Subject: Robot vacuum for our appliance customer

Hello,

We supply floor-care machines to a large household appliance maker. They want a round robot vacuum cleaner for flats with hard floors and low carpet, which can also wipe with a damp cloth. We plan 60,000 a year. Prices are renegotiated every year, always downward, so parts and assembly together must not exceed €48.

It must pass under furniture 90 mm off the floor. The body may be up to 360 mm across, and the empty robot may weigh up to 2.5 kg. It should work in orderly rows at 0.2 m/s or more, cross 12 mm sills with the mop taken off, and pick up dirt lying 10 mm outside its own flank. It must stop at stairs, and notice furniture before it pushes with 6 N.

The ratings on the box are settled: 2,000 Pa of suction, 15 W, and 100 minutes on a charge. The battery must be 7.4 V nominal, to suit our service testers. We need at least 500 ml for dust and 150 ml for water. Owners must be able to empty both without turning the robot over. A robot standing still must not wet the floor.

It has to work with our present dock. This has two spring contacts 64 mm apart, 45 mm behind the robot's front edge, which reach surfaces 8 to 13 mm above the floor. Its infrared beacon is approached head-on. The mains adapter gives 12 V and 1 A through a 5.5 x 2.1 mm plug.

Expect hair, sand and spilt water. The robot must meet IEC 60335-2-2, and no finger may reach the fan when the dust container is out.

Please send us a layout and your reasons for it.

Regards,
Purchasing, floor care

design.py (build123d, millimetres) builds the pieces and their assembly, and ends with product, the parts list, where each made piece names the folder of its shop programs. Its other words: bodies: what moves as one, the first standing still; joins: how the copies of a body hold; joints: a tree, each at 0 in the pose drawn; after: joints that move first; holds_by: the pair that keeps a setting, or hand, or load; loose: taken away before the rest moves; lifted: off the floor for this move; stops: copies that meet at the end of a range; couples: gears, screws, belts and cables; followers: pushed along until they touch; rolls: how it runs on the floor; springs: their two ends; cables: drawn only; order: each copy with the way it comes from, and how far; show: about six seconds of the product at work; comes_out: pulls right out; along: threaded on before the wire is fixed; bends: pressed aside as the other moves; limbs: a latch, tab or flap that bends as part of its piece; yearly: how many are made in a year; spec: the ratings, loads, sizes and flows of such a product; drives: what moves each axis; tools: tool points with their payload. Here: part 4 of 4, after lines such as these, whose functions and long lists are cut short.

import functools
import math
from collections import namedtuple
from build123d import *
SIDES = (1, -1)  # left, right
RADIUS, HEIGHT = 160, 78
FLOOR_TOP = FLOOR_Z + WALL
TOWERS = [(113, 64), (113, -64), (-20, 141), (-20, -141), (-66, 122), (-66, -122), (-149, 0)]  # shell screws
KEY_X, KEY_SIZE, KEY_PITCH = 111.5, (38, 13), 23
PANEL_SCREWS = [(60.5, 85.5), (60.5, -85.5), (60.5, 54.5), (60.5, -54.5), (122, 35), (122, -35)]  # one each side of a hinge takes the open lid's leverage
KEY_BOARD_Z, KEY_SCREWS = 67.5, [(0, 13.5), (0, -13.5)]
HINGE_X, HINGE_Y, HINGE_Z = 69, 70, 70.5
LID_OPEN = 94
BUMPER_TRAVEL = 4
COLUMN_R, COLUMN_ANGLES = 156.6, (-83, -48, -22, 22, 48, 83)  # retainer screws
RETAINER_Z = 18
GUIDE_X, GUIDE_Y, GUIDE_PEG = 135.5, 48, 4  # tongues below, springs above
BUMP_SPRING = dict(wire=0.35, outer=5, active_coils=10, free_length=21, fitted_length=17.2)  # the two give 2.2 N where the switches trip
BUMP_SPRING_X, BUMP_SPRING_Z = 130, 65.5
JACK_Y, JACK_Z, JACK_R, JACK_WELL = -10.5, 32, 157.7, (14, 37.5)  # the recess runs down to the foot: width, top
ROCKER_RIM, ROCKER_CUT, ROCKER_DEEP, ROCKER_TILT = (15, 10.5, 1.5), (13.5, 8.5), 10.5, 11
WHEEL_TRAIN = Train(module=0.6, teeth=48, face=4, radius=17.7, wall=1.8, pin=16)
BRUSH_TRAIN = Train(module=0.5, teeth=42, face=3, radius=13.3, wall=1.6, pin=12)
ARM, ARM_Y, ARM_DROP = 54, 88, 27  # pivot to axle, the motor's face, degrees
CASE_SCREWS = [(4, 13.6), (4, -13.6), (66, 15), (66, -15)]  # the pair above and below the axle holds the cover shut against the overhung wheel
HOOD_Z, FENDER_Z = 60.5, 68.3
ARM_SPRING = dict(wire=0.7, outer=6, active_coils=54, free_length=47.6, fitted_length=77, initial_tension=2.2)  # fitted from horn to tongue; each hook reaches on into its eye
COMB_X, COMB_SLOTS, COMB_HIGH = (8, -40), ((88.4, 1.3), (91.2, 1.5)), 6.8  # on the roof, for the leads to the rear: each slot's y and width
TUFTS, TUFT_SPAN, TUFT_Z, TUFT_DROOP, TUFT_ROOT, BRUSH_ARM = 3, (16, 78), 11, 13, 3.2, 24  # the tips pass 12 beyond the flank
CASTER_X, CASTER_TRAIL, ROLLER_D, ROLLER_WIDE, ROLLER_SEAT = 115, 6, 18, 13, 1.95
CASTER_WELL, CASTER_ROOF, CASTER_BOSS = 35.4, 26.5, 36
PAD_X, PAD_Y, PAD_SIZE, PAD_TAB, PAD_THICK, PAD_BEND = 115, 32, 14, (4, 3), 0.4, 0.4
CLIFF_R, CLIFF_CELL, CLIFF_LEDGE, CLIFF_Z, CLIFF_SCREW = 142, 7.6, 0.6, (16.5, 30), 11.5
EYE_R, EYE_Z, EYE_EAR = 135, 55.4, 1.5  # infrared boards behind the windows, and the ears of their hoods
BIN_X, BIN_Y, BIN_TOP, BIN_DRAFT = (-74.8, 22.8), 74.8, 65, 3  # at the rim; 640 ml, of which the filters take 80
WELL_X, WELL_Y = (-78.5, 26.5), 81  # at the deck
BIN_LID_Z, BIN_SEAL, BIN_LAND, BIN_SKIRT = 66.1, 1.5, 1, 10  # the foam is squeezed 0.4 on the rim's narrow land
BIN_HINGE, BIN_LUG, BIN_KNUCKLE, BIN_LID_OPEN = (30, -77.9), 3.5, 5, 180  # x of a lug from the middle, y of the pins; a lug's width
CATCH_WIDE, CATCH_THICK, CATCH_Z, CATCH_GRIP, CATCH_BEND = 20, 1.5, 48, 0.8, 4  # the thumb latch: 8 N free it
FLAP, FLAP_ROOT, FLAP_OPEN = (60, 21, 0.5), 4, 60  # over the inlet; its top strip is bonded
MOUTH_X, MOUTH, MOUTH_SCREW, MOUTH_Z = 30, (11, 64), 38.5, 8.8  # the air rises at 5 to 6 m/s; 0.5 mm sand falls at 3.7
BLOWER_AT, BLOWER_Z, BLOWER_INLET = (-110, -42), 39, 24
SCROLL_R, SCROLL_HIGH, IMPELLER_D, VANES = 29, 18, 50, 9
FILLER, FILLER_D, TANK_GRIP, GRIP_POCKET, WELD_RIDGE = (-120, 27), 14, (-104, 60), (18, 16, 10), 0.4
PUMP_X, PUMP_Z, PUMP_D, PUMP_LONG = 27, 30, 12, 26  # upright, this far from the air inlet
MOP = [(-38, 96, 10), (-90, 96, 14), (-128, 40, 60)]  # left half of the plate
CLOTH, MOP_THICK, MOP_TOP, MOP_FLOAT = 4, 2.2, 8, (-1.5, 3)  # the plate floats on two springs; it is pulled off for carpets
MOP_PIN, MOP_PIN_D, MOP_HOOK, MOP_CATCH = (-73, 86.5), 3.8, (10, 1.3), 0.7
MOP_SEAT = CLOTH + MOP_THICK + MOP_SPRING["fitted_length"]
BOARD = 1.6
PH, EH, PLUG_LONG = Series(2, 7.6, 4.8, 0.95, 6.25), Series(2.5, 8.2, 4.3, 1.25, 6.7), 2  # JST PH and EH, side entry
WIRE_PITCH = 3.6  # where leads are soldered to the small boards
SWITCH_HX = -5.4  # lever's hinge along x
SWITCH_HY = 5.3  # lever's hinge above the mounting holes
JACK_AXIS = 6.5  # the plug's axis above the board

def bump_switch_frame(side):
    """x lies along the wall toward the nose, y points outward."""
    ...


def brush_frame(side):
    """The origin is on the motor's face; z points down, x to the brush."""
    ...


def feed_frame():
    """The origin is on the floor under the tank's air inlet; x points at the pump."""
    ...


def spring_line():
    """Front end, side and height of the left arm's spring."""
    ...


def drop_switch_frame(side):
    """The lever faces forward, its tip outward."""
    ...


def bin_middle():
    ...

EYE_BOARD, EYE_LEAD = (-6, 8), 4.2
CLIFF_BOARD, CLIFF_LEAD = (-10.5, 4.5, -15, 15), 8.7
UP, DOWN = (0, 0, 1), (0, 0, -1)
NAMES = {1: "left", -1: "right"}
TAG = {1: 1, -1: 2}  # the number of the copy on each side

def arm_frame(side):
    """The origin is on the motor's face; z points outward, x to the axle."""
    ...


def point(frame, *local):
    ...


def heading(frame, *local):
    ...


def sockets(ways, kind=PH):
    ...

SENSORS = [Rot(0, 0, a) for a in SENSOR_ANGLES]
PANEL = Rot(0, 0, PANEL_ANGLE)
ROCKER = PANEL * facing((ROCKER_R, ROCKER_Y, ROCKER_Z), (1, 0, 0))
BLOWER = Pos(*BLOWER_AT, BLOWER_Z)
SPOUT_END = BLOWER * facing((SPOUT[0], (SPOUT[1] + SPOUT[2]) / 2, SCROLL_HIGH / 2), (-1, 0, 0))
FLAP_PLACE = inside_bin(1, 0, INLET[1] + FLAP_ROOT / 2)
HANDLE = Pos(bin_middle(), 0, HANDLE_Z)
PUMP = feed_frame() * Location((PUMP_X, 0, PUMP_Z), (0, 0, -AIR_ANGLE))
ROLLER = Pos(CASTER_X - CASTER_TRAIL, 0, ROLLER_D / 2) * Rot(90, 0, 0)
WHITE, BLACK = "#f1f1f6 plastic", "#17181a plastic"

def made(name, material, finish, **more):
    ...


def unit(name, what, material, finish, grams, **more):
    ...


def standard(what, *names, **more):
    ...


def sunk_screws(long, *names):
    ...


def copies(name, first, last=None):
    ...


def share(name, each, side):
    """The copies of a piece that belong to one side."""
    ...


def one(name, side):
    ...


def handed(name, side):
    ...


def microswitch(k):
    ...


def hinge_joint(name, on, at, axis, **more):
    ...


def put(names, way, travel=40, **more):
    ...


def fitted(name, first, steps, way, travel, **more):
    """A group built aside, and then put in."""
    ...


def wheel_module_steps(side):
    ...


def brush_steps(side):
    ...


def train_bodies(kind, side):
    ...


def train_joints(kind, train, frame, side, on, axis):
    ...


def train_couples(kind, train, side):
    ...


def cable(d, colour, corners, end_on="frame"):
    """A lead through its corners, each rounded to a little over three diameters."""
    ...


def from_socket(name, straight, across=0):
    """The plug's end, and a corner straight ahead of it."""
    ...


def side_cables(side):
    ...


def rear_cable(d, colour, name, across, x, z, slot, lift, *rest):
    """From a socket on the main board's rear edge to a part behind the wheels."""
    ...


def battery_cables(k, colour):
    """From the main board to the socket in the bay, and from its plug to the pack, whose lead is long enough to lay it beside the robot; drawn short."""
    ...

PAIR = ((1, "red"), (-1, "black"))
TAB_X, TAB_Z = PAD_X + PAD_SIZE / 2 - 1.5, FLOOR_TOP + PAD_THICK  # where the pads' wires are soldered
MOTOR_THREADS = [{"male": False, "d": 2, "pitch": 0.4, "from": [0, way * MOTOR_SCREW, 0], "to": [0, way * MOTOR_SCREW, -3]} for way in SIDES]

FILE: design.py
WHEEL_MOTOR_NAME = "brushed DC motor 370 with knurled shaft and rear shaft, 7.4 V, 6000 rpm, 2.5 mN m rated, 12.5 mN m and 1.1 A at stall"
BRUSH_MOTOR_NAME = "brushed DC motor 300 with knurled shaft, 7.4 V, 6500 rpm, 0.7 mN m rated, 3.2 mN m and 0.35 A at stall"
BLOWER_NAME = "brushless vacuum motor with impeller, scroll, driver and ball bearings, 7.4 V 9 W, 22000 rpm, 2000 Pa"
SWITCH_NAME = "subminiature microswitch with lever, 13 x 6, 3 A, PCB"
JACK_NAME = "DC barrel socket 5.5 x 2.1, for boards, 24 V 2.5 A"
ROCKER_NAME = "rectangular rocker switch 15 x 10.5, cut-out 13.5 x 8.5, 1-pole, 3 A"
SOCKET_COPIES = [copy for ways in (2, 3, 4, 5, 6, 7) for copy in copies(f"Socket {ways} way", len(sockets(ways)))]
SOCKET_COPIES += [copy for ways in (2, 5) for copy in copies(f"Power socket {ways} way", len(sockets(ways, EH)))]
LID_COPIES = ["Lid-1", *copies("Lid hinge", 2), *copies("Hinge screw", 4)]
LID_AWAY = {copy: [0, 0, 150] for copy in LID_COPIES}  # the lid is not lifted off but swung open on its hinges

product = {
    "name": "Robot vacuum cleaner",
    "yearly": 60000,
    "pieces": dict([
        *[made(name, "ABS", WHITE) for name in ("Upper shell", "Bumper", "Lid", "Front panel")],
        *[made(name, "ABS", BLACK) for name in ("Chassis", "Bumper retainer", "Switch panel", "Battery door", "Left wheel housing", "Right wheel housing", "Left gear case", "Right gear case", "Wheel gear cover", "Wheel hub", "Brush hub",
                                                "Suction duct", "Suction mouth", "Blower duct", "Exhaust duct", "Nose sensor hood", "Side sensor hood", "Mop plate")],
        made("Brush gear case", "ABS", "#39407e plastic"), made("Brush gear cover", "PA6", "#39407e plastic"),
        *[made(name, "PC", "#4d141b plastic") for name in ("Nose window", "Side window", "Cliff window")],
        made("Strip bezel", "ABS", "#a9b3b8 paint"), made("Key plate", "PC", WHITE), made("Keypad", "silicone", "#ececf1 rubber"),
        *[made(name, "acetal (POM)", "#e9e6dc plastic") for name in ("Lid hinge", "Wheel step gear", "Wheel output gear", "Brush step gear", "Brush output gear")],
        made("Caster fork", "acetal (POM)", BLACK), made("Caster roller", "PA6", BLACK),
        *[made(name, "TPE", "black rubber") for name in ("Tyre", "Brush arms", "Suction lip")],
        *[made(name, "ABS", "clear") for name in ("Dust bin", "Bin lid")],
        *[made(name, "ABS", "#2c8fc4 plastic") for name in ("Filter frame", "Water tank", "Tank lid")],
        made("Bin handle", "ABS", "#e8b923 plastic"), made("Tank plug", "silicone", "grey rubber"),
        *[made(name, "foam", "dark grey foam") for name in ("Blower seal", "Bin seal", "Filter seal", "Battery pad", "Battery end pad", "Foam filter", "Exhaust foam")],
        made("Felt washer", "felt", "grey felt"), made("Wick", "felt", "white felt"), made("Mop cloth", "felt", "#33363c felt"),
        *[made(name, "rubber", "black rubber") for name in ("Inlet flap", "Inlet gasket", "Outlet gasket")],
        *[made(name, "brass C360", "brass") for name in ("Wheel pinion", "Brush pinion")],
        made("Axle", "cold-heading steel C10C", "zinc steel"), made("Caster stem", "cold-heading steel C10C", "zinc steel"),
        made("Charging pad", "brass C260", "nickel", set=True),
        *[made(name, "spring steel", "steel") for name in ("Arm spring", "Bumper spring")], made("Mop spring", "stainless steel 304", "stainless steel"),
        *[made(name, "FR4", "green") for name in ("Main board", "Key board", "Nose infrared board", "Side infrared board", "Cliff board", "Encoder board", "Power board")],
        unit("Wheel motor", WHEEL_MOTOR_NAME, "steel", "zinc steel", 48, threads=MOTOR_THREADS), unit("Wheel motor shaft", WHEEL_MOTOR_NAME, "steel", "steel", 1.1),
        unit("Brush motor", BRUSH_MOTOR_NAME, "steel", "zinc steel", 21.6, threads=MOTOR_THREADS), unit("Brush motor shaft", BRUSH_MOTOR_NAME, "steel", "steel", 0.24),
        unit("Blower", BLOWER_NAME, "PBT", BLACK, 108), unit("Impeller", BLOWER_NAME, "PC", "#d9d9d2 plastic", 22),
        unit("Battery", "lithium-ion pack 2S2P 18650, 7.4 V 4400 mAh, with protection board and thermistor", "steel", "#2663c9 plastic", 190),  # cells in a shrink sleeve, as one block
        unit("Battery socket", "wire-to-wire panel socket with keyed plug, 5 ways, pitch 2, 2 A a contact, snap-in", "pa66", "white plastic", 0.6),
        unit("Microswitch", SWITCH_NAME, "pbt", BLACK, 0.45), unit("Switch lever", SWITCH_NAME, "stainless steel 301", "stainless steel", 0.1), unit("Switch terminals", SWITCH_NAME, "brass", "silver-plated", 0.066),
        unit("Rocker switch", ROCKER_NAME, "pa66", BLACK, 1.4), unit("Rocker", ROCKER_NAME, "pa66", "#26272b plastic", 0.5),
        unit("Charging jack", JACK_NAME, "pbt", BLACK, 1.23), unit("Jack contacts", JACK_NAME, "brass, nickel-plated", "nickel", 0.42),
        *[unit(f"Socket {ways} way", f"JST PH side-entry header with plug, {ways} ways, 2 A a contact", "pa66", "white plastic", 0.1 * ways) for ways in (2, 3, 4, 5, 6, 7)],
        *[unit(f"Power socket {ways} way", f"JST EH side-entry header with plug, {ways} ways, 3 A a contact", "pa66", "white plastic", 0.15 * ways) for ways in (2, 5)],
        unit("Encoder magnet", "bonded ferrite encoder disc 13 x 2.5, bore 2, 12 poles", "ferrite", "#3a3a3c plastic", 1.1),
        unit("Axle bush", "sintered bronze bush 6 x 10 x 10", "sintered bronze SINT-A50, oil-soaked", "bronze", 3.32),
        unit("Grommet", "rubber grommet for a 6 mm hole, bore 4, 1.5 mm panel", "rubber", "black rubber", 0.22), unit("Grommet sleeve", "brass spacer 4 x 2.8 x 4.5", "brass", "brass", 0.24),
        unit("Lid latch", "push-push latch, snap-in, 7 x 11 x 16, 1.2 mm overtravel, holds 20 N", "acetal (POM)", BLACK, 1.5),
        unit("Bristle tuft", "antistatic nylon bristle tuft, 62 long", "PA6", BLACK, 0.45, flexible=True),
        unit("Filter mesh", "nylon filter mesh, 150 micron", "fabric", "#c9c9cf fabric", 0.4), unit("HEPA filter", "pleated HEPA filter H13, 82 x 46 x 10", "felt", "white felt", 7),
        unit("Hook pad", "self-adhesive hook tape 15 x 50", "fabric", "black fabric", 0.4),
        unit("Air pump", "micro diaphragm air pump 12 x 26 with check valves, 7.4 V 0.1 A, 20 kPa", "pbt", "#d9d9d2 plastic", 8), unit("Air elbow", "elbow hose connector 3 mm, polycarbonate", "PC", "clear", 0.3),
        unit("Air hose", "silicone hose 2.5 x 4", "silicone", "#dcdcd8 rubber", 0.25), unit("Tank valve", "flanged silicone duckbill valve with a retaining bead, for a 5 mm hole in a 1.5 mm wall, opens at 2 kPa", "silicone", "#c8452c rubber", 0.08),
        *standard("ISO2338 2x16", "Wheel gear pin"), *standard("ISO2338 2x12", "Brush gear pin"), unit("Roller pin", "steel axle pin 2 x 20, knurled at one end", "steel", "zinc steel", 0.5),
        *[unit(name, "grooved pin 2 x 8, half-length taper grooved, ISO 8745", "steel", "zinc steel", 0.2) for name in ("Handle pin", "Bin lid pin")],
        *standard("ISO7045 M2x4", "Wheel motor screw", "Brush motor screw"), *standard("ISO7045 M2.5x6", "Wheel screw"), *standard("ISO7089 M3", "Blower washer"),
        *standard("TAPPING 2.2x6.5", "Panel screw", "Key board screw", "Power board screw", "Case screw", "Brush screw", "Cliff screw"),
        *standard("TAPPING 2.2x9.5", "Retainer screw", "Hinge screw", "Infrared board screw"), *standard("TAPPING 2.6x8", "Housing screw", "Main board screw"), *standard("TAPPING 2.6x9.5", "Brush drive screw"),
        *standard("TAPPING 2.6x12", "Blower screw"), *standard("TAPPING 2.9x9.5", "Shell screw"),
        *sunk_screws(10, "Door screw", "Duct screw"), *sunk_screws(12, "Mouth screw"),
    ]),
    "bodies": {
        "frame": ["Chassis-1"],
        **{f"{NAMES[s]} arm": [handed("gear case", s), *[one(name, s) for name in ("Wheel gear cover", "Wheel motor", "Encoder board", "Axle bush")], *share("Case screw", len(CASE_SCREWS), s), *share("Wheel motor screw", 2, s), *share("Wheel gear pin", 2, s)] for s in SIDES},
        **{f"{NAMES[s]} wheel": [one(name, s) for name in ("Wheel output gear", "Axle", "Wheel hub", "Tyre", "Wheel screw")] for s in SIDES},
        **{f"{NAMES[s]} brush": [*[one(name, s) for name in ("Brush output gear", "Felt washer", "Brush hub", "Brush arms", "Brush screw")], *share("Bristle tuft", TUFTS, s)] for s in SIDES},
        **{name: held for kind in ("Wheel", "Brush") for s in SIDES for name, held in train_bodies(kind, s).items()},
        **{f"{NAMES[s]} {kind} lever": [f"Switch lever-{first + TAG[s]}"] for kind, first in (("drop", 0), ("bump", 2)) for s in SIDES},
        "impeller": ["Impeller-1"],
        "caster": ["Caster fork-1", "Caster stem-1", "Roller pin-1"], "roller": ["Caster roller-1"],
        "bumper": ["Bumper-1", "Nose window-1", *copies("Side window", 2), "Bumper retainer-1", *copies("Retainer screw", len(COLUMN_ANGLES))],
        "lid": LID_COPIES, "rocker": ["Rocker-1"],
        "bin": ["Dust bin-1", *copies("Bin lid pin", 2), "Inlet flap-1", "Filter seal-1", "Filter frame-1", "Filter mesh-1", "Foam filter-1", "HEPA filter-1"],
        "bin lid": ["Bin lid-1", "Bin seal-1", *copies("Handle pin", 2)], "handle": ["Bin handle-1"],
        "tank": ["Water tank-1", "Tank lid-1", "Tank plug-1", *copies("Tank valve", 2)],
        "mop": ["Mop plate-1", "Wick-1", *copies("Hook pad", 4)], "cloth": ["Mop cloth-1"],
    },
    "joins": [
        *[[window_copy, "Bumper-1", "glue"] for window_copy in ("Nose window-1", *copies("Side window", 2))],
        ["Strip bezel-1", "Front panel-1", "glue"], ["Key plate-1", "Front panel-1", "glue"], ["Lid latch-1", "Upper shell-1", "snap"],
        ["Rocker switch-1", "Switch panel-1", "snap"], ["Jack contacts-1", "Power board-1", "solder"], *[[copy, "Main board-1", "solder"] for copy in SOCKET_COPIES],
        *[join for s in SIDES for join in (
            [one("Wheel pinion", s), one("Wheel motor shaft", s), "press"], [one("Brush pinion", s), one("Brush motor shaft", s), "press"], [one("Encoder magnet", s), one("Wheel motor shaft", s), "press"],
            [one("Encoder board", s), one("Wheel motor", s), "solder"], [one("Axle bush", s), one("Wheel gear cover", s), "press"],
            [one("Tyre", s), one("Wheel hub", s), "overmould"], [one("Microswitch", s), handed("wheel housing", s), "press"], [f"Microswitch-{2 + TAG[s]}", "Chassis-1", "press"],
            [one("Charging pad", s), "Chassis-1", "stake"],  # its tabs are folded over
            [one("Wheel screw", s), one("Axle", s), "glue"], *[[copy, one(f"{kind} motor", s), "glue"] for kind in ("Wheel", "Brush") for copy in share(f"{kind} motor screw", 2, s)],  # thread lock
            [one("Battery end pad", s), "Battery-1", "glue"], [one("Handle pin", s), "Bin lid-1", "press"], [one("Bin lid pin", s), "Dust bin-1", "press"], [one("Tank valve", s), "Water tank-1", "press"],
            *[[pin, handed("gear case", s), "press"] for pin in share("Wheel gear pin", 2, s)], *[[pin, one("Brush gear case", s), "press"] for pin in share("Brush gear pin", 2, s)],
            *[[one("Brush arms", s), insert, "overmould"] for insert in (one("Brush hub", s), *share("Bristle tuft", TUFTS, s))])],
        ["Caster stem-1", "Caster fork-1", "press"], ["Roller pin-1", "Caster fork-1", "snap"], ["Battery pad-1", "Chassis-1", "glue"], ["Battery socket-1", "Chassis-1", "snap"],
        ["Inlet gasket-1", "Suction duct-1", "glue"], ["Outlet gasket-1", "Blower duct-1", "glue"], ["Blower seal-1", "Blower duct-1", "glue"],
        ["Exhaust duct-1", "Blower-1", "glue"], ["Exhaust foam-1", "Exhaust duct-1", "press"],
        ["Bin seal-1", "Bin lid-1", "glue"], ["Inlet flap-1", "Dust bin-1", "glue"], ["Filter seal-1", "Dust bin-1", "glue"], ["Filter mesh-1", "Filter frame-1", "glue"], ["HEPA filter-1", "Filter frame-1", "press"],
        ["Tank lid-1", "Water tank-1", "weld"], ["Tank plug-1", "Tank lid-1", "press"],  # welded ultrasonically
        ["Air elbow-1", "Chassis-1", "glue"], ["Air pump-1", "Chassis-1", "press"], ["Air hose-1", "Air elbow-1", "press"], ["Air hose-1", "Air pump-1", "press"],
        *[[copy, "Mop plate-1", "glue"] for copy in ("Wick-1", *copies("Hook pad", 4))],
    ],
    "joints": [
        *[hinge_joint(f"{NAMES[s]} arm", "frame", point(arm_frame(s), 0, 0, 10), (0, -1, 0), range=[0, ARM_DROP], lifted=True) for s in SIDES],
        *[joint for s in SIDES for joint in train_joints("Wheel", WHEEL_TRAIN, arm_frame(s), s, f"{NAMES[s]} arm", (0, 1, 0))],
        *[joint for s in SIDES for joint in train_joints("Brush", BRUSH_TRAIN, brush_frame(s), s, "frame", (0, 0, -s))],
        hinge_joint("impeller", "frame", point(BLOWER, 0, 0, SCROLL_HIGH), UP),
        hinge_joint("caster", "frame", (CASTER_X, 0, CASTER_ROOF), UP), hinge_joint("roller", "caster", point(ROLLER, 0, 0, 0), (0, 1, 0)),
        {"name": "bumper", "type": "slide", "on": "frame", "moves": "bumper", "at": [GUIDE_X, 0, RETAINER_Z + 3], "axis": [-1, 0, 0], "range": [0, BUMPER_TRAVEL]},  # struck on one side it also yaws a degree or two, and works that switch alone
        *[hinge_joint(f"{NAMES[s]} {kind} lever", "frame", point(frame(s), SWITCH_HX, SWITCH_HY, 0), heading(frame(s), 0, 0, -1), range=[0, 10.5]) for kind, frame in (("drop", drop_switch_frame), ("bump", bump_switch_frame)) for s in SIDES],
        hinge_joint("rocker", "frame", point(ROCKER, 0, 0, ROCKER_RIM[2] / 2), heading(ROCKER, 0, 1, 0), range=[0, 2 * ROCKER_TILT], holds_by=["Rocker-1", "Rocker switch-1"]),
        hinge_joint("lid", "frame", (HINGE_X, 0, HINGE_Z), (0, 1, 0), range=[0, LID_OPEN], holds_by="hand"),  # open, it leans past centre; shut, the push-push latch holds it, and lets go 0.4 degrees further down
        *[{"name": name, "type": "slide", "on": "frame", "moves": name, "at": [*at, 40], "axis": list(UP), "range": [0, 70], "comes_out": True, "holds_by": "hand", "after": {"lid": LID_OPEN}} for name, at in (("bin", (bin_middle(), 0)), ("tank", TANK_GRIP))],
        hinge_joint("bin lid", "bin", (bin_middle(), BIN_HINGE[1], BIN_TOP), (1, 0, 0), range=[0, BIN_LID_OPEN], holds_by=["Bin lid-1", "Dust bin-1"], after={"lid": LID_OPEN, "bin": 70, "bin latch": CATCH_BEND}),
        hinge_joint("handle", "bin lid", point(HANDLE, 0, 0, 0), (1, 0, 0), range=[0, 180], holds_by="hand", after={"lid": LID_OPEN}),
        {"name": "mop", "type": "slide", "on": "frame", "moves": "mop", "at": [MOP_PIN[0], 0, MOP_SEAT], "axis": list(UP), "range": list(MOP_FLOAT), "lifted": True},
        {"name": "cloth", "type": "slide", "on": "mop", "moves": "cloth", "at": [MOP_PIN[0], 0, CLOTH], "axis": list(DOWN), "range": [0, 10], "loose": True},  # it sticks to the hook pads, and peels off for washing
    ],
    "stops": [
        *[{"joint": f"{NAMES[s]} arm", "at": at, "between": [handed("gear case", s), handed("wheel housing", s)]} for s in SIDES for at in (0, ARM_DROP)],
        {"joint": "bumper", "at": 0, "between": ["Bumper retainer-1", "Chassis-1"]}, {"joint": "bumper", "at": BUMPER_TRAVEL, "between": ["Bumper-1", "Upper shell-1"]},
        {"joint": "lid", "at": 0, "between": ["Lid-1", "Lid latch-1"]}, {"joint": "lid", "at": LID_OPEN, "between": ["Lid hinge-1", "Front panel-1"]},
        {"joint": "bin", "at": 0, "between": ["Dust bin-1", "Chassis-1"]}, {"joint": "tank", "at": 0, "between": ["Water tank-1", "Chassis-1"]},
        *[{"joint": "handle", "at": at, "between": ["Bin handle-1", "Bin lid-1"]} for at in (0, 180)],
        {"joint": "bin lid", "at": 0, "between": ["Bin seal-1", "Dust bin-1"]}, {"joint": "bin lid", "at": BIN_LID_OPEN, "between": ["Bin lid-1", "Dust bin-1"]},
        {"joint": "mop", "at": MOP_FLOAT[0], "between": ["left mop hook", "Chassis-1"]}, {"joint": "mop", "at": MOP_FLOAT[1], "between": ["Mop plate-1", "Chassis-1"]},
    ],
    "couples": [couple for kind, train in (("Wheel", WHEEL_TRAIN), ("Brush", BRUSH_TRAIN)) for s in SIDES for couple in train_couples(kind, train, s)],
    "followers": [
        *[{"joint": f"{NAMES[s]} drop lever", "between": [one("Switch lever", s), handed("gear case", s)], "toward": -1} for s in SIDES],
        *[{"joint": f"{NAMES[s]} bump lever", "between": [f"Switch lever-{2 + TAG[s]}", "Bumper-1"], "toward": -1} for s in SIDES],
    ],
    "limbs": [{"name": "flap", "of": "Inlet flap-1", "box": [[-FLAP[0], -FLAP[1], -1], [FLAP[0], FLAP[1] / 2 - FLAP_ROOT, 2]],
               "at": point(FLAP_PLACE, 0, FLAP[1] / 2 - FLAP_ROOT, FLAP[2]), "axis": heading(FLAP_PLACE, -1, 0, 0), "range": [0, FLAP_OPEN]},
              {"name": "bin latch", "of": "Bin lid-1", "box": [[-CATCH_WIDE, BIN_Y - 1, CATCH_Z - 8], [CATCH_WIDE, WELL_Y, BIN_LID_Z - 0.1]], "at": [bin_middle(), BIN_Y + 1, BIN_LID_Z], "axis": [1, 0, 0], "range": [0, CATCH_BEND],
               "after": {"lid": LID_OPEN, "bin": 70}},  # in its well the latch cannot open
              *[{"name": f"{NAMES[s]} mop hook", "of": "Mop plate-1", "box": [[x - MOP_HOOK[0], min(ys), MOP_TOP + 0.1], [x + MOP_HOOK[0], max(ys), 30]], "at": [x, s * (edge - 0.7), MOP_TOP], "axis": [s, 0, 0], "range": [0, 3.8]}
                for s in SIDES for x, edge in [(MOP_PIN[0], MOP[0][1])] for ys in [(s * (edge - 3), s * (edge + 2))]]],
    "bends": [[tuft, handed("gear case", s)] for s in SIDES for tuft in share("Bristle tuft", TUFTS, s)],  # an arm at full drop brushes the tips
    "springs": [
        *[{"copy": one("Arm spring", s), "from": ["frame", [x - ARM_SPRING["fitted_length"], s * y, z]], "to": [f"{NAMES[s]} arm", [x, s * y, z]]} for s in SIDES for x, y, z in [spring_line()]],
        *[{"copy": one("Bumper spring", s), "from": ["frame", [BUMP_SPRING_X, s * GUIDE_Y, BUMP_SPRING_Z]], "to": ["bumper", [BUMP_SPRING_X + BUMP_SPRING["fitted_length"], s * GUIDE_Y, BUMP_SPRING_Z]]} for s in SIDES],
        *[{"copy": one("Mop spring", s), "from": ["mop", [MOP_PIN[0], s * MOP_PIN[1], CLOTH + MOP_THICK]], "to": ["frame", [MOP_PIN[0], s * MOP_PIN[1], MOP_SEAT]]} for s in SIDES],
    ],
    # Brushes: 0.7 and 3.2 mN m x 43 x 0.7, at 5200 rpm: 120 rpm.
    # Impeller: 58 m/s at its rim give 2000 Pa; three quarters of 9 W at that speed are 3 mN m.
    "drives": [
        *[{"joint": f"{NAMES[s]} wheel", "by": [one("Wheel motor", s), one("Wheel motor shaft", s)], "rated": 0.1, "peak": 0.5, "speed": 440} for s in SIDES],
        *[{"joint": f"{NAMES[s]} brush", "by": [one("Brush motor", s), one("Brush motor shaft", s)], "rated": 0.02, "peak": 0.08, "speed": 720} for s in SIDES],
        {"joint": "impeller", "by": ["Blower-1", "Impeller-1"], "rated": 0.003, "peak": 0.006, "speed": 132000},
    ],
    "tools": [{"on": "Dust bin-1", "at": [bin_middle(), 0, 40], "payload_kg": 0.15}, {"on": "Water tank-1", "at": [*TANK_GRIP, 40], "payload_kg": 0.18}],
    "rolls": {"along": [1, 0, 0], "wheels": [["left wheel", "Tyre-1"], ["right wheel", "Tyre-2"], ["roller", "Caster roller-1"]]},

    # Rails. Battery, 7.4 V, 2 A running and 4 A peak: a plug in the bay, doubled contacts, 4 A fuse, then a 6.7 A transistor, which cuts every drive; the rocker works its gate, with under 1 mA.
    # Charge, 12 V 1 A: from the jack (power board) or the two floor pads, through a diode each to the 8.4 V charger.
    # Logic, 3.3 V 0.4 A: regulator on the main board, for controller, Wi-Fi, gyro and all sensors.
    # Wheel motors (1.1 A peak): one H-bridge each, red and black wires; a 3-core orange lead serves the Hall encoder. No brake: the bridge shorts the motor.
    # Brush motors (0.35 A at stall): one transistor and shunt each, red and black wires; the controller stops a brush that draws 0.25 A for a second. One motor is fitted turned half round, so that its poles change places.
    # Blower (1.3 A): red and black, and a 2-core blue lead for speed command and tacho. Air pump (0.1 A): one transistor, red and black wires; it is pulsed only while the robot drives.
    # Inputs: drop switches (green), bump switches (yellow), battery thermistor; a supply and a signal lead each to the cliff boards (grey), infrared boards (purple) and key board (white).
    # Leads of several cores, and the doubled wires of the battery, are each drawn as one cable
    "cables": [
        *[lead for s in SIDES for lead in side_cables(s)],
        *[lead for k, colour in (*PAIR, (0, "white")) for lead in battery_cables(k, colour)],
        *[rear_cable(1.3, colour, "blower", -2 * k, 35.5 - 1.4 * k, 55.5 + 1.4 * k, 0, z - HOOD_Z, (BLOWER_AT[0] + 2 * k, -COMB_SLOTS[0][0], z), (BLOWER_AT[0] + 2 * k, BLOWER_AT[1] - 14.6, 60.5))
          for k, colour in (*PAIR, (0, "blue")) for z in [HOOD_Z + 2 + 1.3 * k]],
        *[rear_cable(1.3, "red", "rocker", -k, 46.5 - 0.8 * k, 56.5 + 0.7 * k, 1, 4 + 0.65 * k, point(ROCKER, 2.5 - 2.5 * k, 0, -30), point(ROCKER, 2.5 - 2.5 * k, 0, -ROCKER_DEEP - 5)) for k in SIDES],
        *[rear_cable(1.3, colour, "jack", -k, 50 - 0.8 * k, 54 + 0.7 * k, 1, 1.35 + 0.65 * k, (-62 - 2 * k, -COMB_SLOTS[1][0] - 4, 46), point(PANEL, 135, 5 - 1.25 * k, 37), point(PANEL, 135, 5 - 1.25 * k, JACK_Z - JACK_AXIS)) for k, colour in PAIR],
        *[rear_cable(1.3, colour, "pump", k * PH.pitch, 35.5 - k, 55.5 + 0.7 * k, 0, 3 + 0.65 * k, point(PUMP, 0, 1.4 * k, PUMP_LONG + 8), point(PUMP, 0, 1.4 * k, PUMP_LONG + 1.5)) for k, colour in PAIR],
        cable(1.2, "red", [*from_socket("pads", 3.8, 1), (127.8, PAD_Y + 1, 36), (TAB_X, PAD_Y, 26), (TAB_X, PAD_Y, TAB_Z)]),
        cable(1.2, "black", [*from_socket("pads", 3.8, -1), (127.8, PAD_Y - 1, 44), (TAB_X + 4, -PAD_Y, 41), (TAB_X, -PAD_Y, 30), (TAB_X, -PAD_Y, TAB_Z)]),
        *[cable(1.2, "grey", [*from_socket("nose cliff", 3.8, 2 * k), (127.8, 2 * k - 30, 49), (128.5, k - 20, 40 + k), *[(CLIFF_R - CLIFF_LEAD, k * WIRE_PITCH, z) for z in (40 + k, CLIFF_Z[1] + BOARD)]]) for k in SIDES],
        *[cable(1.2, "purple", [*from_socket("nose eye", 17, 1.5 * k), (141, 13 * k, 60), (EYE_R - EYE_LEAD, 13 * k, 60), (EYE_R - EYE_LEAD, 1.5 * k * WIRE_PITCH, 60), (EYE_R - EYE_LEAD, 1.5 * k * WIRE_PITCH, EYE_Z)]) for k in SIDES],  # flat
        # a service loop of 150 lies over the main board: the key board is plugged in with the shell held 100 above it
        *[cable(1.2, "white", [*from_socket("keys", 11 + k, 1.5 * k), (135 + k, -27 - k, 63.3), (70 - k, -27 - k, 63.3), (70 - k, -6 + k, 63.3), (118, -6 + k, 63.3), (KEY_X + 16, 1.5 * k - 13.5, KEY_BOARD_Z - BOARD)]) for k in SIDES],  # flat
    ],
    "order": [
        {"put": ["Chassis-1"]}, put(copies("Charging pad", 2), DOWN),
        put("Battery socket-1", UP), put(copies("Cliff window", 6), UP), put(copies("Cliff board", 3), UP), put(copies("Cliff screw", 6), UP),
        put("Caster fork-1", DOWN), put("Caster stem-1", UP), *fitted("roller", "Caster roller-1", [put("Roller pin-1", (0, 1, 0))], DOWN, 30),
        *fitted("suction duct", "Suction duct-1", [put("Inlet gasket-1", (-1, 0, 0))], UP, 60), put("Suction lip-1", DOWN), put("Suction mouth-1", DOWN), put(copies("Mouth screw", 2), DOWN),
        *fitted("blower duct", "Blower duct-1", [put("Outlet gasket-1", (1, 0, 0)), put("Blower seal-1", UP)], UP, 60), put(copies("Duct screw", 2), DOWN),
        *[step for s in SIDES for step in (*wheel_module_steps(s), *brush_steps(s))],
        *fitted("blower", ["Blower-1", "Impeller-1"], [put(copies("Grommet", 3), UP), put(copies("Grommet sleeve", 3), UP), *fitted("exhaust", "Exhaust duct-1", [put("Exhaust foam-1", (-1, 0, 0))], (-1, 0, 0), 20)], UP, 40),
        put(copies("Blower washer", 3), UP), put(copies("Blower screw", 3), UP),
        *fitted("power board", "Power board-1", [put(["Charging jack-1", "Jack contacts-1"], UP)], UP, 40), put(copies("Power board screw", 2), UP),
        *fitted("switch panel", "Switch panel-1", [put(["Rocker switch-1", "Rocker-1"], heading(PANEL, 1, 0, 0))], heading(PANEL, 1, 0, 0), 40),
        *[put(microswitch(k), UP) for k in (3, 4)],
        *fitted("pump", "Air hose-1", [put("Air pump-1", UP), put("Air elbow-1", heading(feed_frame(), -1, 0, 0))], UP, 40),
        put(["Nose sensor hood-1", *copies("Side sensor hood", 2)], UP), put(["Nose infrared board-1", *copies("Side infrared board", 2)], UP), put(copies("Infrared board screw", 6), UP),
        *fitted("main board", "Main board-1", [put(SOCKET_COPIES, UP)], UP, 30), put(copies("Main board screw", 4), UP),
        *fitted("top", "Upper shell-1", [
            put("Lid latch-1", UP), *fitted("lid", "Lid-1", [put(copies("Lid hinge", 2), DOWN), put(copies("Hinge screw", 4), DOWN)], UP, 40),
            *fitted("front panel", "Front panel-1", [put("Strip bezel-1", UP), put("Key plate-1", UP)], UP, 30), put(copies("Panel screw", len(PANEL_SCREWS)), DOWN, 60),
            put("Keypad-1", DOWN, 70), put("Key board-1", DOWN, 60), put(copies("Key board screw", 2), DOWN, 60)], UP, 80),
        put(copies("Shell screw", len(TOWERS)), DOWN, 70), put(copies("Bumper spring", 2), (1, 0, 0)),
        *fitted("bumper", "Bumper-1", [put(copy, heading(at, -1, 0, 0), 20) for copy, at in zip(("Nose window-1", *copies("Side window", 2)), SENSORS)], (1, 0, 0), 170),
        put("Bumper retainer-1", DOWN), put(copies("Retainer screw", len(COLUMN_ANGLES)), DOWN),
        put("Battery pad-1", DOWN, 60), *fitted("battery", "Battery-1", [put(one("Battery end pad", s), (0, s, 0)) for s in SIDES], DOWN, 60), put("Battery door-1", DOWN), put(copies("Door screw", 2), DOWN),
        *fitted("dust bin", "Dust bin-1", [
            put("Inlet flap-1", UP), put("Filter seal-1", UP, 60),
            *fitted("filters", "Filter frame-1", [put(name, (-1, 0, 0)) for name in ("Filter mesh-1", "Foam filter-1", "HEPA filter-1")], UP, 60),
            *fitted("bin lid", "Bin lid-1", [put("Bin seal-1", DOWN), put("Bin handle-1", UP), put("Handle pin-1", (1, 0, 0)), put("Handle pin-2", (-1, 0, 0))], UP, 30),
            put("Bin lid pin-1", (1, 0, 0)), put("Bin lid pin-2", (-1, 0, 0))],
            UP, 70, aside=LID_AWAY),
        *fitted("water tank", "Water tank-1", [put("Tank valve-1", UP, 70), put("Tank valve-2", DOWN), put("Tank lid-1", UP), put("Tank plug-1", UP)], UP, 70, aside=LID_AWAY),
        *fitted("mop", "Mop plate-1", [put(copies("Mop spring", 2), UP), put(["Wick-1", *copies("Hook pad", 4)], DOWN), put("Mop cloth-1", DOWN)], DOWN, 30),
    ],
    "show": [
        {"move": {"roll": 320, "left brush": 900, "right brush": 900, "impeller": 5400}, "seconds": 1.8, "steady": True},
        {"move": {"bumper": BUMPER_TRAVEL, "left brush": 1020, "right brush": 1020, "impeller": 6100}, "seconds": 0.3, "steady": True},
        {"move": {"bumper": 0, "roll": 200, "caster": 180, "left brush": 1440, "right brush": 1440, "impeller": 8600}, "seconds": 1, "steady": True},
        {"move": {"left arm": ARM_DROP, "right arm": ARM_DROP}, "seconds": 0.5},
        {"move": {"left arm": 0, "right arm": 0}, "seconds": 0.5},
        {"move": {"lid": LID_OPEN}, "seconds": 1},
        {"move": {"handle": 90}, "seconds": 0.5},
        {"move": {"bin": 70, "tank": 40}, "seconds": 1.2},
        {"move": {"bin latch": CATCH_BEND, "handle": 0}, "seconds": 0.4},
        {"move": {"bin lid": 100}, "seconds": 0.8},
    ],
    "spec": {"size": [None, None, HEIGHT], "grams": 2150, "volts": 7.4, "watts": 15, "run_hours": 1.67,
             "flows": [{"of": "air", "bar": 0.02, "in": [MOUTH_X, 0, FLOOR_TOP], "out": point(SPOUT_END, 0, 0, 1), "open": {"flap": FLAP_OPEN}}]},
}
